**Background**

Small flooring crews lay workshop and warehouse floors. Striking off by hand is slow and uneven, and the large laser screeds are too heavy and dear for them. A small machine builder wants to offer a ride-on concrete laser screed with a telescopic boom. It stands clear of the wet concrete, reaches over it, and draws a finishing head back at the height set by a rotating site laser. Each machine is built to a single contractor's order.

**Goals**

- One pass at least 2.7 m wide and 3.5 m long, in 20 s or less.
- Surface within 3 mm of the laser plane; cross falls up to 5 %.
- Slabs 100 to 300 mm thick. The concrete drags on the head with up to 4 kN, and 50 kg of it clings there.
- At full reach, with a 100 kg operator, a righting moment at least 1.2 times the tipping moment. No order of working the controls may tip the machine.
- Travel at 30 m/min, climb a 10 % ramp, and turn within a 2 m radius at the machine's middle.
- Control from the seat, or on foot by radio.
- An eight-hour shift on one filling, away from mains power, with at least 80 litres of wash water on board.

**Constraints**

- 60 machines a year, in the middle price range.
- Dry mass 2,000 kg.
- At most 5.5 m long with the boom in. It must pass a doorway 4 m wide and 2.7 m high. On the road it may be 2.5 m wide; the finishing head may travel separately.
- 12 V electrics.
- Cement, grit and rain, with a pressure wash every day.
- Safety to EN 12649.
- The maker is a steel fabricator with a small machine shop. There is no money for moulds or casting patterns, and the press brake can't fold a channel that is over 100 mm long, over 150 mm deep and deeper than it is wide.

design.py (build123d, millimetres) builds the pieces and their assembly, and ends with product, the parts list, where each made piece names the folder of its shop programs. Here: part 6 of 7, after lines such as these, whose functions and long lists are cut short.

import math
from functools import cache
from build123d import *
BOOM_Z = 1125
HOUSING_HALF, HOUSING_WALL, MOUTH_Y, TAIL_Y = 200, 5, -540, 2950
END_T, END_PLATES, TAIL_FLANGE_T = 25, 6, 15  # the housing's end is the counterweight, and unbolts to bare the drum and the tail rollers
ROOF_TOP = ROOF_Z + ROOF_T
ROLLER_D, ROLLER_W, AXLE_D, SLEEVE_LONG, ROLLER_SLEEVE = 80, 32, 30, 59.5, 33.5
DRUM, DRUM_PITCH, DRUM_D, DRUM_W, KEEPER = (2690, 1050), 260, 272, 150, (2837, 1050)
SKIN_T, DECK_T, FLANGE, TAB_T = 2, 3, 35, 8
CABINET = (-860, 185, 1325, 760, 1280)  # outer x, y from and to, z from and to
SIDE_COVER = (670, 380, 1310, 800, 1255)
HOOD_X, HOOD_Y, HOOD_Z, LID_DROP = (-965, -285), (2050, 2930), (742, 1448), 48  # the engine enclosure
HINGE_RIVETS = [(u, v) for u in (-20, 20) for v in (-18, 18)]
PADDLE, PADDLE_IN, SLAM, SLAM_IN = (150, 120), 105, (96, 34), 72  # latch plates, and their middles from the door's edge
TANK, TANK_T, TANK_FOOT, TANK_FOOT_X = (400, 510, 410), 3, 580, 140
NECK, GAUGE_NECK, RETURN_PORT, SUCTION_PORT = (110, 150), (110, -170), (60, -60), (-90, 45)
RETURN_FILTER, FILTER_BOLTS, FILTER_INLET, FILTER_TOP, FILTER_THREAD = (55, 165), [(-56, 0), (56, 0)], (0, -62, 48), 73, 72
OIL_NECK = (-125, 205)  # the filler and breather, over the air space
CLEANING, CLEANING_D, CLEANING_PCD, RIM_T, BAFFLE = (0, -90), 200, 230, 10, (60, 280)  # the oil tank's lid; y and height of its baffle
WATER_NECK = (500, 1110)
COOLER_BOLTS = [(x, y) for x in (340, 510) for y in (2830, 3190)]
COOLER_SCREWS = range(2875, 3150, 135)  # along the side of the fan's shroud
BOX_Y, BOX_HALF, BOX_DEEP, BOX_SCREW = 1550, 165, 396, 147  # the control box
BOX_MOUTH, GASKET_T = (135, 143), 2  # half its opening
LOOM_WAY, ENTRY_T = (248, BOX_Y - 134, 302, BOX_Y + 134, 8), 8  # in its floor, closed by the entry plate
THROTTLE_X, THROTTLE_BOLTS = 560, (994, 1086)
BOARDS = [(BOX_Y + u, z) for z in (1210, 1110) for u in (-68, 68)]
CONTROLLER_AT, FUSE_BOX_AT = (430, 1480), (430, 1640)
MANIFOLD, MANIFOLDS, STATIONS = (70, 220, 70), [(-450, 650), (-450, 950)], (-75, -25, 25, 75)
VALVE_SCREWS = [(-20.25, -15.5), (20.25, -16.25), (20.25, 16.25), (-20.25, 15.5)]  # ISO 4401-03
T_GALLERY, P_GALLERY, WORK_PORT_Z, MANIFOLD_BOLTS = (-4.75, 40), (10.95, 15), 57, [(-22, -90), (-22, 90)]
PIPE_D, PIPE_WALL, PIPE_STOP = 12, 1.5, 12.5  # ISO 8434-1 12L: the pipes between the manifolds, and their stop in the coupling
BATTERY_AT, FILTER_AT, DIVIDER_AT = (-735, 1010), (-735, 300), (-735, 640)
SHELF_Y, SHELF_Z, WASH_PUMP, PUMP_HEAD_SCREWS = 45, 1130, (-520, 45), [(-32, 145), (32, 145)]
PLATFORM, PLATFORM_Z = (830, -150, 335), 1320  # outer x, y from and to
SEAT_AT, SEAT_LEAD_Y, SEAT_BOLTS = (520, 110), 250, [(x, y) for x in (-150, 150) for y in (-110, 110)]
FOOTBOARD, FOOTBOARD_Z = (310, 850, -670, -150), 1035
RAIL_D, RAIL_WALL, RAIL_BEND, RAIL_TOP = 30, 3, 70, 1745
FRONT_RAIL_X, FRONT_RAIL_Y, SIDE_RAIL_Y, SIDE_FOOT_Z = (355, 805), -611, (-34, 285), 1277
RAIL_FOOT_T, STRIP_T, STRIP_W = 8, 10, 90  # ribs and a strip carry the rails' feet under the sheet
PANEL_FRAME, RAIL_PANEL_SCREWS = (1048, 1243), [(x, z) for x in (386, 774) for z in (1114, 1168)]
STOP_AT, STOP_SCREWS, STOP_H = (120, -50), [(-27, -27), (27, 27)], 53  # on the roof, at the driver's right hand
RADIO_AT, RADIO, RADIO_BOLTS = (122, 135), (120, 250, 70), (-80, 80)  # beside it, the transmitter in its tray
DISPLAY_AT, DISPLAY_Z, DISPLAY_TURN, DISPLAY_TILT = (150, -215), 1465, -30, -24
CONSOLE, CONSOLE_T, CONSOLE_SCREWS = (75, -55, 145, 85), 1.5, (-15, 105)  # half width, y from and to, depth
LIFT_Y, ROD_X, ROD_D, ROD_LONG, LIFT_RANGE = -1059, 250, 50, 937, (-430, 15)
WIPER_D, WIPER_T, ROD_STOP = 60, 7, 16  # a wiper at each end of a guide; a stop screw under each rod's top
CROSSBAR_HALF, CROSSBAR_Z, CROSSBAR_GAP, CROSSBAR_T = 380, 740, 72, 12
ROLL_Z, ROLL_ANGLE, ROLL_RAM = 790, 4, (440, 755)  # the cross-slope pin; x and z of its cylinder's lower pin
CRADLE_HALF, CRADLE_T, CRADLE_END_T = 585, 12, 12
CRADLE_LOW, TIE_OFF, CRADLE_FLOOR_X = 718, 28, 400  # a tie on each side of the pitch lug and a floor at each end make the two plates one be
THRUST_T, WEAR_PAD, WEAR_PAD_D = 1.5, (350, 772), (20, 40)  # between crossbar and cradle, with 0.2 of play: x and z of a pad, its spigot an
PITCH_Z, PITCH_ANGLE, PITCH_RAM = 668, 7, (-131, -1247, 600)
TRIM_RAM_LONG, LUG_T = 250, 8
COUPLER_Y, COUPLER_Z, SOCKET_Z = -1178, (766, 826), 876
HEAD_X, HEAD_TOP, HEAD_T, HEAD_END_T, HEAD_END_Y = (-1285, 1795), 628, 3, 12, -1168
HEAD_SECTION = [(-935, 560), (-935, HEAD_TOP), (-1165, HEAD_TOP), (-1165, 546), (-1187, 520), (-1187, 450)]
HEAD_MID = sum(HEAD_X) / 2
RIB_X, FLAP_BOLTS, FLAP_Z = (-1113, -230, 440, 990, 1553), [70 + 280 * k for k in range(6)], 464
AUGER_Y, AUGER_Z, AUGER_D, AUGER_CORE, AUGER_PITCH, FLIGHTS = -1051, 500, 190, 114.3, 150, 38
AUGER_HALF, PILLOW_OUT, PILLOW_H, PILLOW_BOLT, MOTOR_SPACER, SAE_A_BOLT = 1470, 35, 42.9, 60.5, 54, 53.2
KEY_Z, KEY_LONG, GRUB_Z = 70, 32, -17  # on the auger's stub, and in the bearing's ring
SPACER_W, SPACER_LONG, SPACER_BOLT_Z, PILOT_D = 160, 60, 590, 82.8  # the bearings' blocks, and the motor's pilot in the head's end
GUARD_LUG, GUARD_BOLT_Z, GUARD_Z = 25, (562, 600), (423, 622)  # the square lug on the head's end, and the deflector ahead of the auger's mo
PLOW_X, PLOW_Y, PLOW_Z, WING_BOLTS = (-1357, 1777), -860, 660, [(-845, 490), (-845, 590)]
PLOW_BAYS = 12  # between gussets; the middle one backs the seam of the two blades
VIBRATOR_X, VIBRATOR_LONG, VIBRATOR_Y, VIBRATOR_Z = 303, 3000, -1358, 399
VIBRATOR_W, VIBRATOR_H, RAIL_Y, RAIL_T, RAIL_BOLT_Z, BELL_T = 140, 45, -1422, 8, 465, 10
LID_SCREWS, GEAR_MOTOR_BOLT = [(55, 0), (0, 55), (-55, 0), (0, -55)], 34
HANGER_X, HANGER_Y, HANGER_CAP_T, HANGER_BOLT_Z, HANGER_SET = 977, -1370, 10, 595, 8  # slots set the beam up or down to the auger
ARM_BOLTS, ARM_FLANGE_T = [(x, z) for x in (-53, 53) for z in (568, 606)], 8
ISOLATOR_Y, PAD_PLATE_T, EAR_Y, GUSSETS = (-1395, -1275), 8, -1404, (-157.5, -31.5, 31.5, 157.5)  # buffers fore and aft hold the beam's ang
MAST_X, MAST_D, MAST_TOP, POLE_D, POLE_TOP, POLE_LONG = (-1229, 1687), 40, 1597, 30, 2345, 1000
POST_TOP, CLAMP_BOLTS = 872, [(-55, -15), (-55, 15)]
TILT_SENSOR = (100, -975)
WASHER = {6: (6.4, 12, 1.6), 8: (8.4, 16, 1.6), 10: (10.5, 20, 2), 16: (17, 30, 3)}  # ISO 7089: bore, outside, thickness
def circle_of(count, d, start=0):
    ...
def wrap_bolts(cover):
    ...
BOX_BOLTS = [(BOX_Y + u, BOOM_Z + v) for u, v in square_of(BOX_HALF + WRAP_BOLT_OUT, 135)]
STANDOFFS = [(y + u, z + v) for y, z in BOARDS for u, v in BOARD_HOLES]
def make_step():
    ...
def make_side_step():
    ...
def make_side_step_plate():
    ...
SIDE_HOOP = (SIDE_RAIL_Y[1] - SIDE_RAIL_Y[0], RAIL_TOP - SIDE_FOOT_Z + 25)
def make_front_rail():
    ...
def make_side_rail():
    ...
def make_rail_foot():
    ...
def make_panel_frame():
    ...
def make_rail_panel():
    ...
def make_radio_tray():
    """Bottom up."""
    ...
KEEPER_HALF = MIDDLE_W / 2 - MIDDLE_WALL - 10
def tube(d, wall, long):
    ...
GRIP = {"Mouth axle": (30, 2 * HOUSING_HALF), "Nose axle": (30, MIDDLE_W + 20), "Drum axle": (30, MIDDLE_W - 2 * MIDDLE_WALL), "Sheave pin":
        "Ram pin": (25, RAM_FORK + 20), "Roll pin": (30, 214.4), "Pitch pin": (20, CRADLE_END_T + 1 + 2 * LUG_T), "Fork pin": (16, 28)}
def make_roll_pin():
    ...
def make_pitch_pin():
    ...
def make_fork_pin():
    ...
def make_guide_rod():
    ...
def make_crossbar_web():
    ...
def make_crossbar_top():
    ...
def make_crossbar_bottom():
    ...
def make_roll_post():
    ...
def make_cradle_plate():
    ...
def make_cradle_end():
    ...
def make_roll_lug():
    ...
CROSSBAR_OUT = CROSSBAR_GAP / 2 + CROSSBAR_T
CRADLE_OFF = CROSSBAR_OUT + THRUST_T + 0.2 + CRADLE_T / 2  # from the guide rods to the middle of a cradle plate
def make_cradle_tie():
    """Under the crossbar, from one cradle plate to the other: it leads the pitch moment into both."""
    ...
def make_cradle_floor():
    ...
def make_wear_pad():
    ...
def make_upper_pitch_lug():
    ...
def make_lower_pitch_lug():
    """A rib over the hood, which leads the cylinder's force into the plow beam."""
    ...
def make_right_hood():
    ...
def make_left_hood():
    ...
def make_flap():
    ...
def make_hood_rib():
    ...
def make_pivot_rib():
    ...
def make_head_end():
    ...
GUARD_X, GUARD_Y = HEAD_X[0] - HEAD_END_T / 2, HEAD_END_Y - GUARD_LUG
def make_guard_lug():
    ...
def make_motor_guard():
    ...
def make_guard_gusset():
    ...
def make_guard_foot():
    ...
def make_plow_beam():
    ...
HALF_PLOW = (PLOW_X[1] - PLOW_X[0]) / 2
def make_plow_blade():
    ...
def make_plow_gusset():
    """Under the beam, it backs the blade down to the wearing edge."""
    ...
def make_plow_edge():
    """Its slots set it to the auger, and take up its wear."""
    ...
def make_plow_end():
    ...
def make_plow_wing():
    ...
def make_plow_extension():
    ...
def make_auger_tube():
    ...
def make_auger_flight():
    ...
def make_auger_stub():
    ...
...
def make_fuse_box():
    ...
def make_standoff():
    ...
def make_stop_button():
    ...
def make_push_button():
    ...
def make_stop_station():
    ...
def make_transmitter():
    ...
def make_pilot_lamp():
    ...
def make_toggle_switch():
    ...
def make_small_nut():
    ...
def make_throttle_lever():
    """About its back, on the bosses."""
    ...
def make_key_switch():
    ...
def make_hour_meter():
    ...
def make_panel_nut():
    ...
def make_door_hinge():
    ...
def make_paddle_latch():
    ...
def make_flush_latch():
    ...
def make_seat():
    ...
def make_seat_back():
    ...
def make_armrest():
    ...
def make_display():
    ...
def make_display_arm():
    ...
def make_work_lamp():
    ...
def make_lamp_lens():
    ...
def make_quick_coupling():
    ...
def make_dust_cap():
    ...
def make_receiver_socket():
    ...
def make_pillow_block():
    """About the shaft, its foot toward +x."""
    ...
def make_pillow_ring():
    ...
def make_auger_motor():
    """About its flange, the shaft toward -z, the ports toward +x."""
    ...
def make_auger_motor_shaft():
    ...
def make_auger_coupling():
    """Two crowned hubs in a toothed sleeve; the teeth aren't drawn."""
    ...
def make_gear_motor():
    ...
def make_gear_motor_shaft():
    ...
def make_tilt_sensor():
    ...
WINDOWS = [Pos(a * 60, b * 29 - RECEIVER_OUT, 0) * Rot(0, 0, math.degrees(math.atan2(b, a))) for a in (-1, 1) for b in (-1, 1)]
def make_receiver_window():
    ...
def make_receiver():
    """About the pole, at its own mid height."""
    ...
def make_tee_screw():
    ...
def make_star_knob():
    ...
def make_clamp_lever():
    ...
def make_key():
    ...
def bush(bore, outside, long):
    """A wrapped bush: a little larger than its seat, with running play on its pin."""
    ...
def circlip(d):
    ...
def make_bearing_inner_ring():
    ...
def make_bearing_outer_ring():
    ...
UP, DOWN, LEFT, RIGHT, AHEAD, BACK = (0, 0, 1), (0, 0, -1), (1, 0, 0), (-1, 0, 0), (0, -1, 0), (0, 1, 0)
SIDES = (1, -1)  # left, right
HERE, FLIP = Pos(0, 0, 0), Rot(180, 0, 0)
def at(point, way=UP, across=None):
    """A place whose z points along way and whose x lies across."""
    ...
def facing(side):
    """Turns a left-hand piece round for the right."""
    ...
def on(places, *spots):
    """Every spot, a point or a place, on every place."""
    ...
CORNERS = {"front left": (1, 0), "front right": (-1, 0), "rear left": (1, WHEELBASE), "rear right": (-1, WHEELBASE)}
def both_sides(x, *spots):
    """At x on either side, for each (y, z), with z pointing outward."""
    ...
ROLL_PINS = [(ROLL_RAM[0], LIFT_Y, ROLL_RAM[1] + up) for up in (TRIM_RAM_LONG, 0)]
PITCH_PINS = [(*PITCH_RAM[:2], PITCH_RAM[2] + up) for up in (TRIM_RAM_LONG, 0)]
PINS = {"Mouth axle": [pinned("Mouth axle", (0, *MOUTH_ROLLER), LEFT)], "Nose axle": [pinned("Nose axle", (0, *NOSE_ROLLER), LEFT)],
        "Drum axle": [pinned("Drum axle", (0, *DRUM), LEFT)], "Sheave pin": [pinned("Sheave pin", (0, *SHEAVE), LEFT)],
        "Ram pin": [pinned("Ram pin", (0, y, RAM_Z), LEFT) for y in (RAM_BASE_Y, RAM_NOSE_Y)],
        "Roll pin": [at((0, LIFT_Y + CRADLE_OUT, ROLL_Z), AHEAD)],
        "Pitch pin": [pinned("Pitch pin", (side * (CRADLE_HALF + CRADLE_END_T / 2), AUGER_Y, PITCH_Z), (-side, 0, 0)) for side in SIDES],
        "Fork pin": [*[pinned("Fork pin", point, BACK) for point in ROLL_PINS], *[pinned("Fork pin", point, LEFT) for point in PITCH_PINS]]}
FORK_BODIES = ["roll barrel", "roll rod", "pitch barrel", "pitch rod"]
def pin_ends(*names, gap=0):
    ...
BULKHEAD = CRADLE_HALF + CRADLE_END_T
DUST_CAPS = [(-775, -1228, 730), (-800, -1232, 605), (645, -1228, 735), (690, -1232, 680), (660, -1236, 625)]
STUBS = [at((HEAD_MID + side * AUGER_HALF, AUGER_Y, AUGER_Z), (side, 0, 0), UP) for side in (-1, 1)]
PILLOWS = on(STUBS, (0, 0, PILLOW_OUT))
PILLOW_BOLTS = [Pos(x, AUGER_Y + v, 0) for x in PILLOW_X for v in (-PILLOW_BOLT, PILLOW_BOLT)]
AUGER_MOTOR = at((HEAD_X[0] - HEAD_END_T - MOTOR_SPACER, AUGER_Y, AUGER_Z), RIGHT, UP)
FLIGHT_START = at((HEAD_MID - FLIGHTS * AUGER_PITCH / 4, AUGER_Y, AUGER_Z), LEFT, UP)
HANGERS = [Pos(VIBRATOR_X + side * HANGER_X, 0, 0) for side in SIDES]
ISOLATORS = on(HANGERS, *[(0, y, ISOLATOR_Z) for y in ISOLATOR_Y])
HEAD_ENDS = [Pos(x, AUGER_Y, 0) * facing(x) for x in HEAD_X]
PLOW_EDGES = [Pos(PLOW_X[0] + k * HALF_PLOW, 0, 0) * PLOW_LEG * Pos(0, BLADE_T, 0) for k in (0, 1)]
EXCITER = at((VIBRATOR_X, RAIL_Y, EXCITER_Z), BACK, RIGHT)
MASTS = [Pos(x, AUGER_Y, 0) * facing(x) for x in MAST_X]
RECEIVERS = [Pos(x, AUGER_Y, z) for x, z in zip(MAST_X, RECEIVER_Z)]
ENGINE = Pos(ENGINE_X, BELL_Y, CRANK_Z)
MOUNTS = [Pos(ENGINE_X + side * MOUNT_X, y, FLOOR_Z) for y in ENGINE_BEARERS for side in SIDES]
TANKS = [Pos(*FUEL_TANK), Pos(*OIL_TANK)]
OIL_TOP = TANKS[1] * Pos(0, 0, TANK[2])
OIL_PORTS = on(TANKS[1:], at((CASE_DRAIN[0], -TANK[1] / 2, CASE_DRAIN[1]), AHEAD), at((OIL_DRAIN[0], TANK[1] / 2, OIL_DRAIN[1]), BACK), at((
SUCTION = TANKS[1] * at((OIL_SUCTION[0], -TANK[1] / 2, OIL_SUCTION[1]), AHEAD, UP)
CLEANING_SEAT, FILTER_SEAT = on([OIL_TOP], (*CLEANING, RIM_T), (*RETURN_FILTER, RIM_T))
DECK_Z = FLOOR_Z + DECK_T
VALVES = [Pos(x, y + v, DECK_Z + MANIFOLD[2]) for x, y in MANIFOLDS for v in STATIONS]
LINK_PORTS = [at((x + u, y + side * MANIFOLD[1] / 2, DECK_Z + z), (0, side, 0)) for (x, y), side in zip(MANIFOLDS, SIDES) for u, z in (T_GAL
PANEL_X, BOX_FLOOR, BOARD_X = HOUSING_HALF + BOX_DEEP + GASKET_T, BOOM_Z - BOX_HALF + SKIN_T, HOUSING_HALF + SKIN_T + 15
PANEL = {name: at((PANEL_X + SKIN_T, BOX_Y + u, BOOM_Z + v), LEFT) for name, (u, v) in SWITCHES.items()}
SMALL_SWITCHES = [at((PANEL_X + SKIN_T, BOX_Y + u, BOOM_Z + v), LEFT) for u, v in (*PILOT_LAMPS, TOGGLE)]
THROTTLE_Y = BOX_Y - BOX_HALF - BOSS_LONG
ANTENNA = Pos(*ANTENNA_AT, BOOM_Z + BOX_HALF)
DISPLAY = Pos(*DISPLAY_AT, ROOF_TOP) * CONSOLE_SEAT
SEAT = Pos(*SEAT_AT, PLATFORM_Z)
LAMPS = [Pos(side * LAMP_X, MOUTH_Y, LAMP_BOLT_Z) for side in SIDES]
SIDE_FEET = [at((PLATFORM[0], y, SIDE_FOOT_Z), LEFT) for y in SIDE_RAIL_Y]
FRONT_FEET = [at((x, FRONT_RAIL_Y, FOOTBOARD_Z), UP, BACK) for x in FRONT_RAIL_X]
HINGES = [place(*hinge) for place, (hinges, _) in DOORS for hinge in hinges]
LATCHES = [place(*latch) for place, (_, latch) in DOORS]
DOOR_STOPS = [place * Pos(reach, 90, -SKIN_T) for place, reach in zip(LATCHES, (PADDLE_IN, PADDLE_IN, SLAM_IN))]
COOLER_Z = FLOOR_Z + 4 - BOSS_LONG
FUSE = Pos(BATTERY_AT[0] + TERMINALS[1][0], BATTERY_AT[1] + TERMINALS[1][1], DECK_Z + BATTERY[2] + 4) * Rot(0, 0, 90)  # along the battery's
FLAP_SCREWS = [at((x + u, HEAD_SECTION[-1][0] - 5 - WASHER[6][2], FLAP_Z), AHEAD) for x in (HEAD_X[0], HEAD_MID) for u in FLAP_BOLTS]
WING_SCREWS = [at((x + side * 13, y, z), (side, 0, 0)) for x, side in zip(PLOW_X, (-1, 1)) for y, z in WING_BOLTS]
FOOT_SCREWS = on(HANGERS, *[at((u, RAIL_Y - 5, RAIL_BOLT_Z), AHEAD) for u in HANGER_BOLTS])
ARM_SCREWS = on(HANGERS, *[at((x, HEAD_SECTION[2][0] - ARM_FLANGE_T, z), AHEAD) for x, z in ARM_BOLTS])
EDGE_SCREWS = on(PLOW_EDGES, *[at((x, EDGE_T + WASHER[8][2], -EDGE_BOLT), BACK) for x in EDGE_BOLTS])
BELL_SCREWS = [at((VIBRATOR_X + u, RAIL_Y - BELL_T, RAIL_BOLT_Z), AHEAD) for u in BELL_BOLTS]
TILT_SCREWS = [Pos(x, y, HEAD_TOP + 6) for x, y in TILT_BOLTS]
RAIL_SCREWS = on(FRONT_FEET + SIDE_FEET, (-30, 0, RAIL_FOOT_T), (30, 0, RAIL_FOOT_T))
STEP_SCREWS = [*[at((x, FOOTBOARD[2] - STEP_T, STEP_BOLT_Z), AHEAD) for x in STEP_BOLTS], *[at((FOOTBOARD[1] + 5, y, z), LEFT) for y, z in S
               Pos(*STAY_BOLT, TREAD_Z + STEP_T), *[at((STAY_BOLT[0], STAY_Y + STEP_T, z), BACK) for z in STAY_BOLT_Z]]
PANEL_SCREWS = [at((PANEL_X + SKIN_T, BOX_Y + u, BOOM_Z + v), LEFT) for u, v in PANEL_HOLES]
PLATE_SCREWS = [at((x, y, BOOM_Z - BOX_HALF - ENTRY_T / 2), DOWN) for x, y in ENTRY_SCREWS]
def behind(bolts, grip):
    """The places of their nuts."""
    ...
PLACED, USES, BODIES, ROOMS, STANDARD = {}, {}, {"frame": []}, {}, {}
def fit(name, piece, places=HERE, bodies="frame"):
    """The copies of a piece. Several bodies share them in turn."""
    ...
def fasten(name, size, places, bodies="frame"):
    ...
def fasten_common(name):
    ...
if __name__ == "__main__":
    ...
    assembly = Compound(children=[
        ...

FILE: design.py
        *fit("Guide rod", make_guide_rod(), [Pos(side * ROD_X, LIFT_Y, CROSSBAR_Z + 18) for side in SIDES], "lift frame"),  # Guide rod

        *fasten("Rod bolt", "ISO4017 M16x40", [at((side * ROD_X, LIFT_Y, CROSSBAR_Z + 6), DOWN) for side in SIDES], "lift frame"),  # Rod bolt
        *fasten("Rod stop", "ISO4762 M8x16", [at((side * ROD_X, LIFT_Y - ROD_D / 2, CROSSBAR_Z + 18 + ROD_LONG - ROD_STOP), AHEAD) for side in SIDES], "lift frame"),  # Rod stop
        *fit("Crossbar web", make_crossbar_web(), [Pos(0, LIFT_Y + side * (CROSSBAR_GAP + CROSSBAR_T) / 2, ROLL_Z) for side in SIDES], "lift frame"),  # Crossbar web
        *fit("Crossbar top", make_crossbar_top(), Pos(0, LIFT_Y, CROSSBAR_Z + 82), "lift frame"),  # Crossbar top
        *fit("Crossbar bottom", make_crossbar_bottom(), Pos(0, LIFT_Y, CROSSBAR_Z + 6), "lift frame"),  # Crossbar bottom
        *fit("Roll post", make_roll_post(), Pos(0, LIFT_Y, 0), "lift frame"),  # Roll post
        *fit("Roll bush", bush(AXLE_D, 34, CROSSBAR_T), [at((0, LIFT_Y + side * CROSSBAR_GAP / 2, ROLL_Z), (0, side, 0)) for side in SIDES], "lift frame"),  # Roll bush
        *fit("Thrust washer", tube(54, 11, THRUST_T), [at((0, LIFT_Y + side * CROSSBAR_OUT, ROLL_Z), (0, side, 0)) for side in SIDES], "lift frame"),  # Thrust washer
        *fit("Wear pad", make_wear_pad(), [at((x, LIFT_Y + side * CROSSBAR_OUT, WEAR_PAD[1]), (0, side, 0)) for side in SIDES for x in (-WEAR_PAD[0], WEAR_PAD[0])], "lift frame"),  # Wear pad
        *fit("Roll pin", make_roll_pin(), PINS["Roll pin"], "cradle"),  # Roll pin
        *fit("Cradle plate", make_cradle_plate(), [Pos(0, LIFT_Y + side * CRADLE_OFF, ROLL_Z) for side in SIDES], "cradle"),  # Cradle plate
        *fit("Cradle end", make_cradle_end(), [Pos(side * (CRADLE_HALF + CRADLE_END_T / 2), 0, 0) for side in SIDES], "cradle"),  # Cradle end
        *fit("Cradle tie", make_cradle_tie(), [Pos(PITCH_RAM[0] + side * TIE_OFF, LIFT_Y, 0) for side in SIDES], "cradle"),  # Cradle tie
        *fit("Cradle floor", make_cradle_floor(), [Pos(0, LIFT_Y, CRADLE_LOW) * facing(side) for side in SIDES], "cradle"),  # Cradle floor
        *fit("Roll lug", make_roll_lug(), Pos(0, LIFT_Y, 0), "cradle"),  # Roll lug
        *fit("Upper pitch lug", make_upper_pitch_lug(), Pos(PITCH_RAM[0], 0, 0), "cradle"),  # Upper pitch lug
        *fit("Pitch bush", bush(20, 23, CRADLE_END_T), both_sides(CRADLE_HALF, (AUGER_Y, PITCH_Z)), "cradle"),  # Pitch bush
        *fit("Trim barrel", ram_barrel(TRIM_RAM), [at(ROLL_PINS[0], LEFT, DOWN), at(PITCH_PINS[0], AHEAD, DOWN)], FORK_BODIES[::2]),  # Trim barrel
        *fit("Trim rod", ram_rod(TRIM_RAM), [at(ROLL_PINS[1], LEFT, DOWN), at(PITCH_PINS[1], AHEAD, DOWN)], FORK_BODIES[1::2]),  # Trim rod
        *fit("Fork pin", make_fork_pin(), PINS["Fork pin"], FORK_BODIES),  # Fork pin
        *fit("Fork circlip", circlip(16), pin_ends("Fork pin", gap=0.25), FORK_BODIES),  # Fork circlip
        *fit("Pitch pin", make_pitch_pin(), PINS["Pitch pin"], "head"),  # Pitch pin
        *fit("Quick coupling", make_quick_coupling(), both_sides(BULKHEAD, *[(COUPLER_Y, z) for z in COUPLER_Z]), "cradle"),  # Quick coupling
        *fit("Receiver socket", make_receiver_socket(), both_sides(BULKHEAD, (COUPLER_Y, SOCKET_Z)), "cradle"),  # Receiver socket
        *fit("Dust cap", make_dust_cap(), [Pos(*point) for point in DUST_CAPS], "cradle"),  # Dust cap
        *fit("Right hood", make_right_hood(), HERE, "head"),  # Right hood
        *fit("Left hood", make_left_hood(), HERE, "head"),  # Left hood
        *fit("Hood rib", make_hood_rib(), [Pos(x, 0, 0) for x in RIB_X], "head"),  # Hood rib
        *fit("Pivot rib", make_pivot_rib(), [Pos(side * x, 0, 0) for side in SIDES for x in (CRADLE_HALF - 0.5 - LUG_T / 2, BULKHEAD + 0.5 + LUG_T / 2)], "head"),  # Pivot rib
        *fit("Head end", make_head_end(), [Pos(x + side * HEAD_END_T / 2, 0, 0) for x, side in zip(HEAD_X, (-1, 1))], "head"),  # Head end
        *fit("Lower pitch lug", make_lower_pitch_lug(), Pos(PITCH_RAM[0], 0, 0), "head"),  # Lower pitch lug
        *fit("Flap", make_flap(), [Pos(x, HEAD_SECTION[-1][0], 0) for x in (HEAD_X[0], HEAD_MID)], "head"),  # Flap
        *fasten("Flap washer", "ISO7089 M6", on(FLAP_SCREWS, (0, 0, -WASHER[6][2])), "head"),  # Flap washer
        *fasten("Flap bolt", "ISO4017 M6x20", FLAP_SCREWS, "head"),  # Flap bolt
        *fit("Plow beam", make_plow_beam(), Pos(PLOW_X[0], PLOW_Y, PLOW_Z), "head"),  # Plow beam
        *fit("Plow blade", make_plow_blade(), [Pos(x, 0, 0) for x in (PLOW_X[0], sum(PLOW_X) / 2)], "head"),  # Plow blade
        *fit("Plow gusset", make_plow_gusset(), [Pos(PLOW_X[0] + 2 * HALF_PLOW * k / PLOW_BAYS, 0, 0) for k in range(1, PLOW_BAYS)], "head"),  # Plow gusset
        *fit("Plow edge", make_plow_edge(), PLOW_EDGES, "head"),  # Plow edge
        *fasten("Edge washer", "ISO7089 M8", on(EDGE_SCREWS, (0, 0, -WASHER[8][2])), "head"),  # Edge washer
        *fit("Plow end", make_plow_end(), [Pos(PLOW_X[0] - 4, 0, 0), Pos(PLOW_X[1] + 4, 0, 0)], "head"),  # Plow end
        *fit("Plow wing", make_plow_wing(), [Pos(PLOW_X[0] - 10.5, 0, 0), Pos(PLOW_X[1] + 10.5, 0, 0)], "head"),  # Plow wing
        *fit("Plow extension", make_plow_extension(), Pos(PLOW_X[0] - 13, -790, 0), "head"),  # Plow extension
        *fasten("Wing bolt", "ISO4017 M10x25", WING_SCREWS, "head"),  # Wing bolt
        *fit("Auger tube", make_auger_tube(), STUBS[0] * FLIP, "auger"),  # Auger tube
        *fit("Auger flight", make_auger_flight(), [FLIGHT_START * Pos(0, 0, k * AUGER_PITCH / 2) * Rot(0, 0, 180 * k) for k in range(FLIGHTS)], "auger"),  # Auger flight
        *fit("Auger stub", make_auger_stub(), STUBS, "auger"),  # Auger stub
        *fit("Key", make_key(), STUBS[0] * Pos(0, 0, KEY_Z), "auger"),  # Key
        *fit("Auger coupling", make_auger_coupling(), STUBS[0] * Pos(0, 0, 53), "auger"),  # Auger coupling
        *fit("Pillow block", make_pillow_block(), PILLOWS, "head"),  # Pillow block
        *fit("Pillow ring", make_pillow_ring(), PILLOWS, "auger"),  # Pillow ring
        *fasten("Grub screw", "ISO4026 M6x5", on(PILLOWS, *[at((x, y, GRUB_Z), (x, y, 0), UP) for x, y in circle_of(3, 40, 120)[:2]]), "auger"),  # Grub screw
        *fit("Bearing spacer", make_bearing_spacer(), on(HEAD_ENDS, (0, 0, AUGER_Z + PILLOW_H)), "head"),  # Bearing spacer
        *fasten("Spacer washer", "ISO7089 M16", on(HEAD_ENDS, at((HEAD_END_T, 0, SPACER_BOLT_Z), LEFT)), "head"),  # Spacer washer
        *fasten("Spacer bolt", "ISO4017 M16x50", on(HEAD_ENDS, at((HEAD_END_T + WASHER[16][2], 0, SPACER_BOLT_Z), LEFT)), "head"),  # Spacer bolt
        *fasten("Pillow bolt", "ISO4017 M14x120", on(PILLOW_BOLTS, at((0, 0, AUGER_Z + PILLOW_H - 17), DOWN)), "head"),  # Pillow bolt
        *fasten("Pillow nut", "ISO10511 M14", on(PILLOW_BOLTS, (0, 0, HEAD_TOP)), "head"),  # Pillow nut
        *fit("Motor spacer", make_motor_spacer(), AUGER_MOTOR * Pos(0, 0, -MOTOR_SPACER), "head"),  # Motor spacer
        *fit("Auger motor", make_auger_motor(), AUGER_MOTOR, "head"),  # Auger motor
        *fit("Auger motor shaft", make_auger_motor_shaft(), AUGER_MOTOR, "auger"),  # Auger motor shaft
        *fasten("Auger motor screw", "ISO4762 M12x80", on([AUGER_MOTOR], (0, SAE_A_BOLT, 14), (0, -SAE_A_BOLT, 14)), "head"),  # Auger motor screw
        *fit("Hose fitting", make_hose_fitting(), on([AUGER_MOTOR], *[at((56, y, 80), LEFT, UP) for y in (-18, 18)]), "head"),  # Hose fitting
        *fit("Guard lug", make_guard_lug(), Pos(GUARD_X, GUARD_Y + GUARD_LUG / 2, 0), "head"),  # Guard lug
        *fit("Motor guard", make_motor_guard(), HERE, "head"),  # Motor guard
        *fit("Guard gusset", make_guard_gusset(), HERE, "head"),  # Guard gusset
        *fit("Guard foot", make_guard_foot(), HERE, "head"),  # Guard foot
        *fit("Arm flange", make_arm_flange(), on(HANGERS, (0, HEAD_SECTION[2][0], 0)), "head"),  # Arm flange
        *fasten("Long bolt", "ISO4017 M8x25", ARM_SCREWS + EDGE_SCREWS + both_sides(KEEPER_HALF + 10, KEEPER), ["head"] * 10 + ["middle"]),  # Long bolt
        *fit("Hanger arm", make_hanger_arm(), on(HANGERS, (0, HEAD_SECTION[2][0] - ARM_FLANGE_T, 587)), "head"),  # Hanger arm
        *fit("Hanger cap", make_hanger_cap(), on(HANGERS, (0, HANGER_Y, 0)), "head"),  # Hanger cap
        *fit("Hanger plate", make_hanger_plate(), HANGERS, "head"),  # Hanger plate
        *fasten("Hanger washer", "ISO7089 M10", on(HANGERS, *[at((u, HANGER_Y - 5, HANGER_BOLT_Z), AHEAD) for u in (-22, 22)]), "head"),  # Hanger washer
        *fasten("Hanger bolt", "ISO4017 M10x20", on(HANGERS, *[at((u, HANGER_Y - 5 - WASHER[10][2], HANGER_BOLT_Z), AHEAD) for u in (-22, 22)]), "head"),  # Hanger bolt
        *fit("Buffer", make_buffer(), ISOLATORS + MOUNTS, ["head", "frame"]),  # Buffer
        *fit("Buffer plate", make_buffer_plate(), on(HANGERS, (0, 0, BEAM_TOP)), "head"),  # Buffer plate
        *fit("Hanger foot", make_hanger_foot(), HANGERS, "head"),  # Hanger foot
        *fasten("Foot bolt", "ISO4017 M10x40", FOOT_SCREWS, "head"),  # Foot bolt
        *fit("Vibrator beam", make_vibrator_beam(), Pos(VIBRATOR_X, VIBRATOR_Y, VIBRATOR_Z + VIBRATOR_H / 2), "head"),  # Vibrator beam
        *fit("Vibrator cap", make_vibrator_cap(), [Pos(VIBRATOR_X + side * (VIBRATOR_LONG / 2 + 1.5), VIBRATOR_Y, VIBRATOR_Z + VIBRATOR_H / 2) for side in SIDES], "head"),  # Vibrator cap
        *fit("Vibrator lip", make_vibrator_lip(), Pos(VIBRATOR_X, VIBRATOR_Y + VIBRATOR_W / 2, VIBRATOR_Z), "head"),  # Vibrator lip
        *fit("Hanger rail", make_hanger_rail(), on(HANGERS, *[(u, EAR_Y, 0) for u in HANGER_BOLTS]), "head"),  # Hanger rail
        *fit("Exciter rail", make_exciter_rail(), Pos(VIBRATOR_X, RAIL_Y, 0), "head"),  # Exciter rail
        *fit("Exciter gusset", make_exciter_gusset(), [Pos(VIBRATOR_X + u, 0, 0) for u in GUSSETS], "head"),  # Exciter gusset
        *fit("Bell plate", make_bell_plate(), Pos(VIBRATOR_X, RAIL_Y, 0), "head"),  # Bell plate
        *fit("Exciter guard", make_exciter_guard(), Pos(VIBRATOR_X, 0, 0), "head"),  # Exciter guard
        *fasten("Bell bolt", "ISO4017 M10x30", BELL_SCREWS, "head"),  # Bell bolt
        *fit("Exciter housing", make_exciter_housing(), EXCITER, "head"),  # Exciter housing
        *fit("Exciter lid", make_exciter_lid(), EXCITER, "head"),  # Exciter lid
        *fasten("Exciter lid screw", "ISO4762 M6x30", on([EXCITER], *[(x, y, 100) for x, y in LID_SCREWS]), "head"),  # Exciter lid screw
        *fit("Bearing outer ring", make_bearing_outer_ring(), on([EXCITER], (0, 0, 4), (0, 0, 78)), "head"),  # Bearing outer ring
        *fit("Bearing inner ring", make_bearing_inner_ring(), on([EXCITER], (0, 0, 4), (0, 0, 78)), "eccentric"),  # Bearing inner ring
        *fit("Exciter shaft", make_exciter_shaft(), EXCITER, "eccentric"),  # Exciter shaft
        *fit("Eccentric", make_eccentric(), on([EXCITER], (0, 0, 21), (0, 0, 46)), "eccentric"),  # Eccentric
        *fit("Weight circlip", circlip(25), EXCITER * Pos(0, 0, 71.05), "eccentric"),  # Weight circlip
        *fit("Gear motor", make_gear_motor(), EXCITER, "head"),  # Gear motor
        *fit("Gear motor shaft", make_gear_motor_shaft(), EXCITER, "eccentric"),  # Gear motor shaft
        *fasten("Gear motor screw", "ISO4762 M6x20", on([EXCITER], *[(side * GEAR_MOTOR_BOLT, 0, 110) for side in SIDES]), "head"),  # Gear motor screw
        *fit("Tilt sensor", make_tilt_sensor(), Pos(*TILT_SENSOR, HEAD_TOP), "head"),  # Tilt sensor
        *fasten("Tilt sensor bolt", "ISO4017 M6x16", TILT_SCREWS, "head"),  # Tilt sensor bolt
        *fit("Mast post", make_mast_post(), on(MASTS, (0, 0, HEAD_TOP)), "head"),  # Mast post
        *fit("Post cap", make_post_cap(), on(MASTS, (0, 0, POST_TOP)), "head"),  # Post cap
        *fit("Mast spigot", make_mast_spigot(), on(MASTS, (0, 0, HEAD_TOP)), "head"),  # Mast spigot
        *fit("Mast clamp", make_mast_clamp(), on(MASTS, (0, 0, POST_TOP + 8)), "head"),  # Mast clamp
        *fasten("Clamp bolt", "ISO4017 M8x30", on(MASTS, *[(x, y, POST_TOP + 28) for x, y in CLAMP_BOLTS]), "head"),  # Clamp bolt
        *fit("Star knob", make_star_knob(), on(MASTS, at((MAST_D / 2, 0, POST_TOP + 18), LEFT)), "head"),  # Star knob
        *fit("Mast", make_mast(), on(MASTS, (0, 0, HEAD_TOP + 8)), "head"),  # Mast
        *fit("Mast collar", make_mast_collar(), [Pos(x, AUGER_Y, MAST_TOP) for x in MAST_X], "head"),  # Mast collar
        *fasten("Collar screw", "ISO4026 M6x8", [at((x - 28, AUGER_Y, MAST_TOP - 9), RIGHT) for x in MAST_X], "head"),  # Collar screw
        *fit("Clamp lever", make_clamp_lever(), [at((x + POLE_D / 2, AUGER_Y, MAST_TOP + 13), LEFT, way) for x, way in zip(MAST_X, (DOWN, UP))], "head"),  # Clamp lever
        *fit("Mast pole", make_mast_pole(), on(MASTS, (0, 0, POLE_TOP - POLE_LONG)), "head"),  # Mast pole
        *fit("Pole plug", make_pole_plug(), on(MASTS, (0, 0, POLE_TOP)), "head"),  # Pole plug
        *fit("Receiver", make_receiver(), RECEIVERS, "head"),  # Receiver
        *fit("Receiver window", make_receiver_window(), on(RECEIVERS, *WINDOWS), "head"),  # Receiver window
        *fit("Tee screw", make_tee_screw(), on(RECEIVERS, at((0, POLE_D / 2, -35), BACK, UP)), "head"),  # Tee screw
        *fit("Engine", make_engine(), ENGINE),  # Engine
        *fit("Radiator", make_radiator(), ENGINE),  # Radiator
        *fit("Pump", make_pump(), ENGINE),  # Pump
        *fasten("Pump screw", "ISO4762 M12x35", on([ENGINE], *[at((side * 73, -14, 0), AHEAD) for side in SIDES])),  # Pump screw
        *fit("Enclosure outer", make_enclosure_outer()),  # Enclosure outer
        *fit("Enclosure inner", make_enclosure_inner()),  # Enclosure inner
        *fit("Lid corner", make_lid_corner(), LID_CORNERS),  # Lid corner
        *fit("Enclosure lid", make_enclosure_lid()),  # Enclosure lid
        *fit("Inner lid", make_inner_lid()),  # Inner lid
        *fit("Cabinet", make_cabinet()),  # Cabinet
        *fit("Cabinet top", make_cabinet_top(), Pos(0, 0, CABINET[4])),  # Cabinet top
        *fit("Side cover", make_side_cover()),  # Side cover
        *fasten("Wrap bolt", "ISO4017 M5x10", [at((side * (HOUSING_HALF + SKIN_T), y, z), (side, 0, 0)) for side, cover in zip(SIDES, (SIDE_COVER, CABINET)) for y, z in wrap_bolts(cover)]),  # Wrap bolt
        *fit("Door stop", make_door_stop(), DOOR_STOPS),  # Door stop
        *fit("Cabinet door", make_cabinet_door(), Pos(CABINET[0] + SKIN_T / 2, 0, 0)),  # Cabinet door
        *fit("Side door", make_side_door(), Pos(HOOD_X[0] + SKIN_T / 2, 0, 0)),  # Side door
        *fit("Front door", make_front_door(), Pos(0, HOOD_Y[0] + SKIN_T / 2, 0)),  # Front door
        *fit("Door hinge", make_door_hinge(), HINGES),  # Door hinge
        *fasten("Hinge rivet", "RIVET 5x6", on(HINGES, *[(x, y, 4) for x, y in HINGE_RIVETS])),  # Hinge rivet
        *fit("Paddle latch", make_paddle_latch(), LATCHES[:2]),  # Paddle latch
        *fit("Flush latch", make_flush_latch(), LATCHES[2]),  # Flush latch
        *fasten("Latch rivet", "RIVET 5x6", [place * Pos(x, y, 4) for place, plate in zip(LATCHES, (PADDLE, PADDLE, SLAM)) for x, y in latch_rivets(plate)]),  # Latch rivet
        *fit("Long tongue", make_long_tongue(), LATCHES[:2]),  # Long tongue
        *fit("Short tongue", make_short_tongue(), LATCHES[2]),  # Short tongue
        *fit("Tank shell", make_tank_shell(), TANKS[0]),  # Tank shell
        *fit("Oil tank shell", make_oil_tank_shell(), TANKS[1]),  # Oil tank shell
        *fit("Tank bottom", make_tank_bottom(), TANKS[0]),  # Tank bottom
        *fit("Oil tank bottom", make_oil_tank_bottom(), TANKS[1]),  # Oil tank bottom
        *fit("Baffle", make_baffle(), TANKS[1] * Pos(0, BAFFLE[0], 0)),  # Baffle
        *fit("Tank side", make_tank_side(), on(TANKS, (-TANK[0] / 2, 0, 0))),  # Tank side
        *fit("Tank foot", make_tank_foot(), on(TANKS, (TANK_FOOT_X, 0, 0), (-TANK_FOOT_X, 0, 0))),  # Tank foot
        *fit("Tank neck", make_tank_neck(), on(TANKS[:1], (*NECK, TANK[2]), (*GAUGE_NECK, TANK[2])) + on([OIL_TOP], OIL_NECK)),  # Tank neck
        *fit("Tank port", make_tank_port(), on(TANKS[:1], (*RETURN_PORT, TANK[2]), at((SUCTION_PORT[0], -TANK[1] / 2, SUCTION_PORT[1]), AHEAD)) + OIL_PORTS),  # Tank port
        *fit("Suction port", make_suction_port(), SUCTION),  # Suction port
        *fit("Suction valve", make_suction_valve(), SUCTION * Pos(0, 0, 30)),  # Suction valve
        *fit("Drain plug", make_drain_plug(), OIL_PORTS[1] * Pos(0, 0, 30)),  # Drain plug
        *fit("Sight glass", make_sight_glass(), OIL_PORTS[2] * Pos(0, 0, 30)),  # Sight glass
        *fit("Cleaning rim", make_cleaning_rim(), CLEANING_SEAT * Pos(0, 0, -RIM_T)),  # Cleaning rim
        *fit("Cleaning gasket", make_cleaning_gasket(), CLEANING_SEAT),  # Cleaning gasket
        *fit("Cleaning lid", make_cleaning_lid(), CLEANING_SEAT * Pos(0, 0, GASKET_T)),  # Cleaning lid
        *fit("Filter rim", make_filter_rim(), FILTER_SEAT * Pos(0, 0, -RIM_T)),  # Filter rim
        *fit("Return filter", make_return_filter(), FILTER_SEAT),  # Return filter
        *fit("Filter lid", make_filter_lid(), FILTER_SEAT * Pos(0, 0, FILTER_TOP)),  # Filter lid
        *fit("Fuel gauge", make_fuel_gauge(), TANKS[0] * Pos(*GAUGE_NECK, TANK[2] + 60)),  # Fuel gauge
        *fit("Fuel cap", make_tank_cap(), TANKS[0] * Pos(*NECK, TANK[2] + 60)),  # Fuel cap
        *fit("Oil cap", make_tank_cap(), OIL_TOP * Pos(*OIL_NECK, 60)),  # Oil cap
        *fit("Oil cooler", make_oil_cooler(), Pos(0, 0, COOLER_Z)),  # Oil cooler
        *fit("Cooler screw", make_cooler_screw(), [at((COOLER_BOLTS[-1][0] + 110, y, COOLER_Z - 114), LEFT) for y in COOLER_SCREWS]),  # Cooler screw
        *fit("Water tank", make_water_tank(), Pos(0, 0, DECK_Z)),  # Water tank
        *fit("Water lid", make_water_lid(), Pos(*WATER_NECK, DECK_Z + 490)),  # Water lid
        *fit("Manifold", make_manifold(), [Pos(x, y, DECK_Z) for x, y in MANIFOLDS]),  # Manifold
        *fit("Pipe coupling", make_pipe_coupling(), LINK_PORTS),  # Pipe coupling
        *fit("Link pipe", make_link_pipe(), on(LINK_PORTS[:2], (0, 0, PIPE_STOP))),  # Link pipe
        *fit("Port plug", make_port_plug(), [at((MANIFOLDS[1][0] + x, MANIFOLDS[1][1] + MANIFOLD[1] / 2, DECK_Z + z), BACK) for x, z in (T_GALLERY, P_GALLERY)]),  # Port plug
        *fit("Valve", make_valve(), VALVES),  # Valve
        *fasten("Valve screw", "ISO4762 M5x50", on(VALVES, *[(x, y, 42) for x, y in VALVE_SCREWS])),  # Valve screw
        *fit("Oil filter", make_oil_filter(), Pos(*FILTER_AT, DECK_Z)),  # Oil filter
        *fit("Flow divider", make_flow_divider(), Pos(*DIVIDER_AT, DECK_Z)),  # Flow divider
        *fit("Battery tray", make_battery_tray(), Pos(*BATTERY_AT, DECK_Z)),  # Battery tray
        *fit("Battery", make_battery(), Pos(*BATTERY_AT, DECK_Z + 2)),  # Battery
        *fit("Battery strap", make_battery_strap(), Pos(*BATTERY_AT, DECK_Z)),  # Battery strap
        *fit("Terminal fuse", make_terminal_fuse(), FUSE),  # Terminal fuse
        *fit("Pump shelf", make_pump_shelf()),  # Pump shelf
        *fit("Wash pump", make_wash_pump(), Pos(*WASH_PUMP, SHELF_Z)),  # Wash pump
        *fit("Wash pump head", make_wash_pump_head(), Pos(*WASH_PUMP, SHELF_Z)),  # Wash pump head
        *fasten("Pump head screw", "ISO4762 M8x90", on([Pos(*WASH_PUMP, SHELF_Z)], *[at((-200, y, z), RIGHT) for y, z in PUMP_HEAD_SCREWS])),  # Pump head screw
        *fit("Box cheek", make_box_cheek(), [Pos(HOUSING_HALF, BOX_Y - BOX_HALF, BOOM_Z), Pos(HOUSING_HALF, BOX_Y + BOX_HALF, BOOM_Z) * FLIP]),  # Box cheek
        *fit("Box floor", make_box_floor(), Pos(0, 0, BOOM_Z - BOX_HALF)),  # Box floor
        *fit("Entry plate", make_entry_plate(), Pos(0, 0, BOOM_Z - BOX_HALF)),  # Entry plate
        *fit("Box back", make_box_back(), Pos(HOUSING_HALF, 0, 0)),  # Box back
        *fit("Box rim", make_box_rim(), on([Pos(HOUSING_HALF + BOX_DEEP, BOX_Y, BOOM_Z)], HERE, FLIP)),  # Box rim
        *fit("Panel gasket", make_panel_gasket(), Pos(HOUSING_HALF + BOX_DEEP, BOX_Y, BOOM_Z)),  # Panel gasket
        *fit("Throttle lever", make_throttle_lever(), Pos(THROTTLE_X, THROTTLE_Y, 0)),  # Throttle lever
        *fit("Box top", make_box_top(), Pos(0, 0, BOOM_Z + BOX_HALF - SKIN_T)),  # Box top
        *fasten("Box bolt", "ISO4017 M5x10", [at((HOUSING_HALF + SKIN_T, y, z), LEFT) for y, z in BOX_BOLTS]),  # Box bolt

        *fit("Control panel", make_control_panel(), Pos(PANEL_X, BOX_Y, BOOM_Z)),  # Control panel
        *fasten("Clinch nut", "CLINCH M4", behind(PANEL_SCREWS, 2 * SKIN_T + GASKET_T) + behind(PLATE_SCREWS, ENTRY_T / 2 + SKIN_T)),  # Clinch nut
        *fasten("Panel screw", "ISO7045 M4x10", PANEL_SCREWS + PLATE_SCREWS),  # Panel screw
        *fit("Stop button", make_stop_button(), [PANEL["stop"], Pos(*STOP_AT, ROOF_TOP + STOP_H)]),  # Stop button
        *fit("Push button", make_push_button(), PANEL["reset"]),  # Push button
        *fit("Key switch", make_key_switch(), PANEL["key"]),  # Key switch
        *fit("Hour meter", make_hour_meter(), PANEL["hours"]),  # Hour meter
        *fit("Panel nut", make_panel_nut(), on(PANEL.values(), at((0, 0, -SKIN_T), DOWN))),  # Panel nut
        *fit("Pilot lamp", make_pilot_lamp(), SMALL_SWITCHES[:-1]),  # Pilot lamp
        *fit("Toggle switch", make_toggle_switch(), SMALL_SWITCHES[-1]),  # Toggle switch
        *fit("Antenna", make_antenna(), ANTENNA),  # Antenna
        *fit("Small nut", make_small_nut(), behind([*SMALL_SWITCHES, ANTENNA], SKIN_T)),  # Small nut
        *fit("Controller", make_controller(), Pos(*CONTROLLER_AT, BOX_FLOOR)),  # Controller
        *fit("Fuse box", make_fuse_box(), Pos(*FUSE_BOX_AT, BOX_FLOOR)),  # Fuse box
        *fit("Standoff", make_standoff(), [at((BOARD_X - 15, y, z), LEFT) for y, z in STANDOFFS]),  # Standoff
        *fit("Driver board", make_driver_board(), [at((BOARD_X, y, z), LEFT) for y, z in BOARDS]),  # Driver board
        *fasten("Board screw", "ISO7045 M4x8", [at((BOARD_X + 1.6, y, z), LEFT) for y, z in STANDOFFS]),  # Board screw
        *fit("Seat grommet", grommet(20, 15, 4), Pos(SEAT_AT[0], SEAT_LEAD_Y, PLATFORM_Z - 4)),  # Seat grommet
        *fit("Seat", make_seat(), SEAT),  # Seat
        *fit("Seat back", make_seat_back(), SEAT),  # Seat back
        *fit("Armrest", make_armrest(), on([SEAT], *[(side * 278.5, 300, 320) for side in SIDES])),  # Armrest
        *fit("Front rail", make_front_rail(), Pos(FRONT_RAIL_X[0], FRONT_RAIL_Y, FOOTBOARD_Z + RAIL_FOOT_T)),  # Front rail
        *fit("Panel frame", make_panel_frame(), Pos(0, FRONT_RAIL_Y, 0)),  # Panel frame
        *fit("Rail panel", make_rail_panel(), Pos(0, FRONT_RAIL_Y - 2.5, 0)),  # Rail panel
        *fasten("Rail panel screw", "ISO7045 M6x10", [at((x, FRONT_RAIL_Y - 2.5 - SKIN_T, z), AHEAD) for x, z in RAIL_PANEL_SCREWS]),  # Rail panel screw
        *fit("Side rail", make_side_rail(), Pos(PLATFORM[0] + RAIL_FOOT_T + RAIL_D / 2, SIDE_RAIL_Y[0], RAIL_TOP - SIDE_HOOP[1]) * Rot(0, 0, 90)),  # Side rail
        *fit("Rail foot", make_rail_foot(), FRONT_FEET + SIDE_FEET),  # Rail foot
        *fasten("Rail bolt", "ISO4017 M8x35", RAIL_SCREWS),  # Rail bolt
        *fit("Step", make_step()),  # Step
        *fit("Side step", make_side_step()),  # Side step
        *fit("Side step plate", make_side_step_plate()),  # Side step plate
        *fasten("Step bolt", "ISO4017 M10x30", STEP_SCREWS),  # Step bolt
        *fit("Stop station", make_stop_station(), Pos(*STOP_AT, ROOF_TOP)),  # Stop station
        *fasten("Station screw", "ISO4762 M5x60", on([Pos(*STOP_AT, ROOF_TOP + STOP_H)], *STOP_SCREWS)),  # Station screw
        *fit("Radio tray", make_radio_tray(), Pos(*RADIO_AT, ROOF_TOP) * FLIP),  # Radio tray
        *fit("Transmitter", make_transmitter(), Pos(*RADIO_AT, ROOF_TOP + SKIN_T)),  # Transmitter
        *fit("Display arm", make_display_arm(), Pos(*DISPLAY_AT, ROOF_TOP)),  # Display arm
        *fit("Display", make_display(), DISPLAY),  # Display
        *fit("Console", make_console(), DISPLAY * FLIP),  # Console
        *fit("Console grommet", grommet(16, 12, CONSOLE_T), DISPLAY * Pos(0, 70, 0)),  # Console grommet
        *fasten("Display screw", "ISO7045 M5x10", on([DISPLAY], *both_sides(CONSOLE[0], *[(y, CONSOLE[3] - 25) for y in CONSOLE_SCREWS]))),  # Display screw
        *fit("Work lamp", make_work_lamp(), LAMPS),  # Work lamp
        *fit("Lamp lens", make_lamp_lens(), LAMPS),  # Lamp lens
        *fasten_common("Short bolt"),  # Short bolt
        *fasten_common("Bolt M6x10"),  # Bolt M6x10
        *fasten_common("Bolt M6x12"),  # Bolt M6x12
        *fasten_common("Bolt M8x12"),  # Bolt M8x12
        *fasten_common("Bolt M8x20"),  # Bolt M8x20
        *fasten_common("Nut M6"),  # Nut M6
        *fasten_common("Nut M8"),  # Nut M8
        *fasten_common("Nut M10"),  # Nut M10
    ])

    def named(*names):
        """Copies, by piece or by a common part's use, or as (either, number, ...)."""
        def copies(name):
            return USES.get(name) or list(PLACED[name])
        return [copy for name in names for copy in (copies(name) if isinstance(name, str) else [copies(name[0])[k - 1] for k in name[1:]])]

    def place_of(copy):
        return PLACED[copy.rpartition("-")[0]][copy]

    @cache
    def room(copy):
        return (place_of(copy) * ROOMS[copy.rpartition("-")[0]]).bounding_box(optimal=False)

    def join(how, first, *others):
        """Each copy of the first piece, with the copies of the others that it touches."""
        def near(a, b):
            return all(a0 < b1 + 0.3 and b0 < a1 + 0.3 for a0, a1, b0, b1 in zip(room(a).min, room(a).max, room(b).min, room(b).max))
        return [[a, b, how] for a in named(first) for b in named(*others) if a != b and near(a, b) and (b not in named(first) or a < b)]

    def put(way, travel, *names):
        """One step a copy, all from the same side."""
        return [{"put": [copy], "from": way, "travel": travel} for copy in named(*names)]

    def turned_way(copy, way):
        return [round(v, 4) for v in (place_of(copy) * Pos(*way)).position - place_of(copy).position]

    def slide(travel, *names, way=UP):
        """Along each copy's own axis; copies of a piece that come the same way share a step."""
        steps = {}
        for copy in named(*names):
            steps.setdefault((copy.rpartition("-")[0], *turned_way(copy, way)), []).append(copy)
        return [{"put": copies, "from": key[1:], "travel": travel} for key, copies in steps.items()]

    def led(path, *names):
        """By several straight moves, given from the place outward."""
        return [{"put": named(name), "path": path} for name in names]

    def unit(way, travel, *names):
        """The parts of a bought unit, along the first one's own axes."""
        copies = named(*names)
        return [{"put": copies, "from": turned_way(copies[0], way), "travel": travel}]

    def aside(name, steps, way, travel):
        return [{"group": name, "steps": steps}, {"put": ["@" + name], "from": way, "travel": travel}]

    def nth(name, k, each=1):
        return (name, *range(each * k + 1, each * k + each + 1))

    def start(name):
        return [{"put": named(name)}]

    def pin(name, number, *keepers):
        return [*slide(GRIP[name][1] + 12, (name, number), way=DOWN), *slide(22, *keepers)]

    def cap(number):
        return ("Pin cap", number), ("Pin bolt", number)

    def bushed(name, number, *bushes):
        return start((name, number)) + slide(35, ("Roller bush", *bushes))

    def wheel_steps(k, corner):
        side = CORNERS[corner][0]
        lower, upper = 2 * k + 1, 2 * k + 2
        cartridge = [*start(nth("Cartridge", k)), *unit(UP, 40, ("Taper cup", lower), ("Taper cone", lower)), *slide(15, ("Kingpin seal", lower), way=DOWN)]
        bracket = [*start(nth("Bracket top", k)), *put(DOWN, 20, nth("Motor plate", k)), *put(DOWN, 560, nth("Bracket side", k, 2)), *put(UP, 30, nth("Kingpin", k)),
                   *slide(40, nth("Kingpin bolt", k, 6))]
        return [*aside(corner + " cartridge", cartridge, DOWN, 130), *slide(25, nth("Cartridge screw", k, 4)), *slide(40, nth("Grease nipple", k)), *aside(corner + " bracket", bracket, DOWN, 180),
                *put(UP, 150, nth("Cone spacer", k)), *unit(UP, 90, ("Taper cup", upper), ("Taper cone", upper)), *put(UP, 65, nth("Seal sleeve", k), ("Kingpin seal", upper), nth("Steering arm", k)),
                *slide(30, nth("Arm washer", k), nth("Tab washer", k), nth("Kingpin nut", k), nth("Magnet holder", k), nth("Sensor magnet", k)),
                *unit((0, side, 0), 60, nth("Steering barrel", k), nth("Steering rod", k)),
                *led([(0, 0, 70), (600 * side, 0, 0)], ("Shoulder screw", k + 1, k + 5)), *led([(0, 0, 100), (600 * side, 0, 0)], nth("Sensor bracket", k), nth("Sensor bolt", k, 2), nth("Angle sensor", k)),
                *unit(DOWN, 200, nth("Wheel motor", k), nth("Wheel motor shaft", k)), *led([(-160 * side, 0, 0), (0, 0, -400)], nth("Wheel motor screw", k, 4)), *slide(90, nth("Wheel hub", k), nth("Hub nut", k), nth("Hub cap", k)),
                *unit(UP, 320, nth("Rim", k), nth("Tyre", k)), *slide(25, nth("Wheel bolt", k, 5))]

    def tail_steps(k):
        """The four tail rollers and two pads of a boom section."""
        steps = []
        for n in range(4 * k + 1, 4 * k + 5):
            steps += aside(f"roller {n}", bushed("Roller", n, n) + slide(70, ("Roller pin", n)), turned_way(f"Roller-{n}", UP), 40) + slide(30, ("Roller nut", n))
        return steps + slide(25, ("Pad shim", 7 + 2 * k, 8 + 2 * k), nth("Tail pad", k, 2)) + slide(55, nth("Tail pad washer", k, 2), nth("Tail pad screw", k, 2))

    def door_steps(k, door, latch, tongue):
        way = turned_way(named(latch)[0], UP)
        return [*slide(20, nth("Door stop", k), way=DOWN), *put(way, 20, door), *put(way, 20, nth("Door hinge", k, 2)), *slide(15, nth("Hinge rivet", k, 8)), *put(way, 30, latch), *slide(15, nth("Latch rivet", k, 2)),
                *slide(30, tongue, way=DOWN), *slide(15, nth("Tongue bolt", k))]

    fuel_tank_steps = [
        *start("Tank bottom"), *put(UP, 20, ("Tank side", 1)), *put(UP, 420, "Tank shell"), *put(DOWN, 20, ("Tank foot", 1, 2)), *slide(20, ("Tank neck", 1, 2), ("Tank port", 1, 2)), *slide(30, "Fuel cap"), *slide(340, "Fuel gauge")]
    oil_tank_steps = [
        *start("Oil tank bottom"), *put(UP, 20, ("Tank side", 2)), *put(UP, 420, "Baffle", "Oil tank shell"), *put(DOWN, 20, ("Tank foot", 3, 4)),
        *slide(20, ("Tank neck", 3), ("Tank port", 3, 4, 5), "Suction port", "Cleaning rim", "Filter rim", "Drain plug", "Sight glass", "Cleaning gasket", "Cleaning lid", ("Short bolt", *range(7, 13))),
        *slide(340, "Suction valve"), *unit(UP, 340, "Return filter", "Filter lid"), *slide(30, ("Tank bolt", 9, 10), "Oil cap")]
    frame_steps = [
        *start("Housing roof"), *put(DOWN, 30, "Housing left side", "Housing right side", "Roof track", "Housing floor"), *put(UP, 30, "Ram lug", "Ram saddle"), *put(AHEAD, 30, "Mouth flange"), *put(BACK, 30, "Tail flange"),
        *[step for k in (0, 1) for step in aside(f"axle {k + 1}", [*start(nth("Axle top", k)), *put(DOWN, 30, nth("Axle web", k, 2), nth("Axle bottom", k)), *put(UP, 30, nth("Steering lug", k, 2), nth("Cover post", k, 4))], DOWN, 120)],
        *aside("outrigger", [*start(("Outrigger plate", 1)), *put(AHEAD, 30, "Leg plate", "Outrigger floor", ("Outrigger plate", 2)), *put(UP, 100, "Outrigger lid")], DOWN, 80),
        *put(DOWN, 30, "Body bearer", "Front engine bearer", "Rear engine bearer"), *put(RIGHT, 30, ("Enclosure tab", 1, 3)), *put(UP, 30, ("Enclosure tab", 2, 4)),
        *put(UP, 60, "Right deck", "Left deck", "Oil tray", "Battery tray"), *put(DOWN, 20, "Anchor rail"), *slide(15, ("Boss", *range(1, 11), *range(19, 25))), *put(LEFT, 30, "Fuel shelf", "Shelf gusset"),
        *aside("platform", [*start("Platform"), *put(DOWN, 80, "Platform gusset", "Platform strap", "Foot backing", "Platform rib")], LEFT, 30), *slide(20, "Platform bolt"),
        *aside("footboard", [*start("Footboard"), *put(DOWN, 80, "Footboard strip", "Footboard stay")], UP, 30), *put(DOWN, 20, "Floor trim"), *put(UP, 20, "Hose way trim", "Filter way trim", "Seat grommet"),
        *put(AHEAD, 80, ("Pad shim", 1, 2, 3), ("Mouth pad", 1, 2, 3)), *slide(40, ("Pad bolt", 1, 2), ("Long pad bolt", 1))]
    inner_steps = [
        *start("Inner tube"), *put(BACK, 110, "Inner tail plate", "Rope bar"), *put(UP, 20, "Rope lug"), *put(DOWN, 20, ("Track", 3, 4)), *put(AHEAD, 30, "Carrier back", "Lower shelf", "Upper shelf", "Carrier web", "Carrier front"), *put(UP, 150, "Carrier cap"),
        *slide(15, ("Boss", 11, 12, 13, 14)), *tail_steps(0), *slide(30, ("Rope end", 2), "Nose rope end")]
    middle_steps = [
        *start("Middle tube"), *put(BACK, 110, "Middle tail plate"), *put(AHEAD, 120, "Nose plate"), *put(UP, 20, "Nose bridge", "Nose lug"), *slide(130, "Sheave keeper"), *put(DOWN, 20, ("Track", 1, 2)), *put(UP, 20, "Top strip"),
        *slide(15, ("Boss", 15, 16)),
        *led([(0, 0, -30), (0, -300, 0)], ("Pad shim", 4, 5, 6), ("Mouth pad", 4, 5, 6)), *slide(40, ("Pad bolt", 3), ("Long pad bolt", 2, 3)),
        *aside("drum", bushed("Drum", 1, 15, 16), DOWN, 290), *put(DOWN, 160, ("Sleeve", 1, 2)), *pin("Drum axle", 1, *cap(3)), *put(BACK, 80, "Drum keeper"), *slide(30, ("Long bolt", 21, 22)), *tail_steps(1),
        *aside("inner section", inner_steps, AHEAD, 3350), *put(DOWN, 100, "Roller sleeve"),
        *[step for n in (9, 10) for step in aside(f"roller {n}", bushed("Roller", n, n), DOWN, 110)], *put(DOWN, 100, "Nose sleeve"), *pin("Nose axle", 1, *cap(2)),
        *[step for n in (1, 2) for step in aside(f"sheave {n}", bushed("Sheave", n, 12 + n), UP, 170)], *pin("Sheave pin", 1, "Sheave circlip")]
    under_mouth = [(0, -145, 0), (0, 0, -250)]
    boom_steps = [
        *aside("boom", middle_steps, AHEAD, 3500), *led(under_mouth, "Mouth sleeve"),
        *[step for n in (11, 12) for step in ({"group": f"roller {n}", "steps": bushed("Roller", n, n)}, {"put": [f"@roller {n}"], "path": under_mouth})],
        *led(under_mouth, "Axle block"), *pin("Mouth axle", 1, *cap(1)), *slide(25, "Block bolt"), *put(DOWN, 100, "Nose guard"), *slide(20, "Nose guard bolt"),
        *aside("rope anchor", [*start("Anchor plate"), *put(UP, 20, "Anchor lug"), *slide(30, ("Rope end", 1))], DOWN, 110), *slide(30, "Anchor bolt"),
        *[step for k in (0, 1) for step in aside(f"adjuster {k + 1}", [*start(nth("Rope adjuster", k)), *slide(45, nth("Rope jam nut", k), way=DOWN)], AHEAD, 45)], *slide(45, "Rope nut"),
        *unit(UP, 80, "Boom barrel", "Boom rod"), *pin("Ram pin", 1, *cap(4)), *pin("Ram pin", 2, *cap(5)), *put(UP, 90, "Saddle cap"), *slide(25, ("Pin bolt", 9, 10)), *put(UP, 320, "Scraper"), *slide(20, "Scraper bolt"),
        *put(LEFT, 20, "Hatch"), *slide(55, ("Short bolt", 3, 4, 5, 6), "Home switch"), *led([(20, 0, 0), (0, 0, 30), (700, 0, 0)], "Hand hole cover"), *slide(20, "Tommy screw", "Blanking bolt"),
        {"group": "counterweight", "steps": [*start(("Housing end", 1)), *put(BACK, 30, ("Housing end", *range(2, END_PLATES + 1))), *put(UP, 20, "End hanger")]},
        {"put": ["@counterweight"], "path": [(0, 0, 20), (0, 60, 0)]}, *slide(175, "End bolt")]
    exciter_steps = [
        *start("Exciter housing"), *unit(UP, 90, ("Bearing outer ring", 1), ("Bearing inner ring", 1)),
        *aside("weights", [*start("Exciter shaft"), *put(BACK, 80, "Eccentric"), *slide(30, "Weight circlip")], BACK, 90),
        *aside("exciter lid", [*start("Exciter lid"), *unit(DOWN, 20, ("Bearing outer ring", 2), ("Bearing inner ring", 2))], BACK, 30), *slide(35, "Exciter lid screw"),
        *unit(UP, 20, "Gear motor", "Gear motor shaft"), *slide(80, "Gear motor screw")]
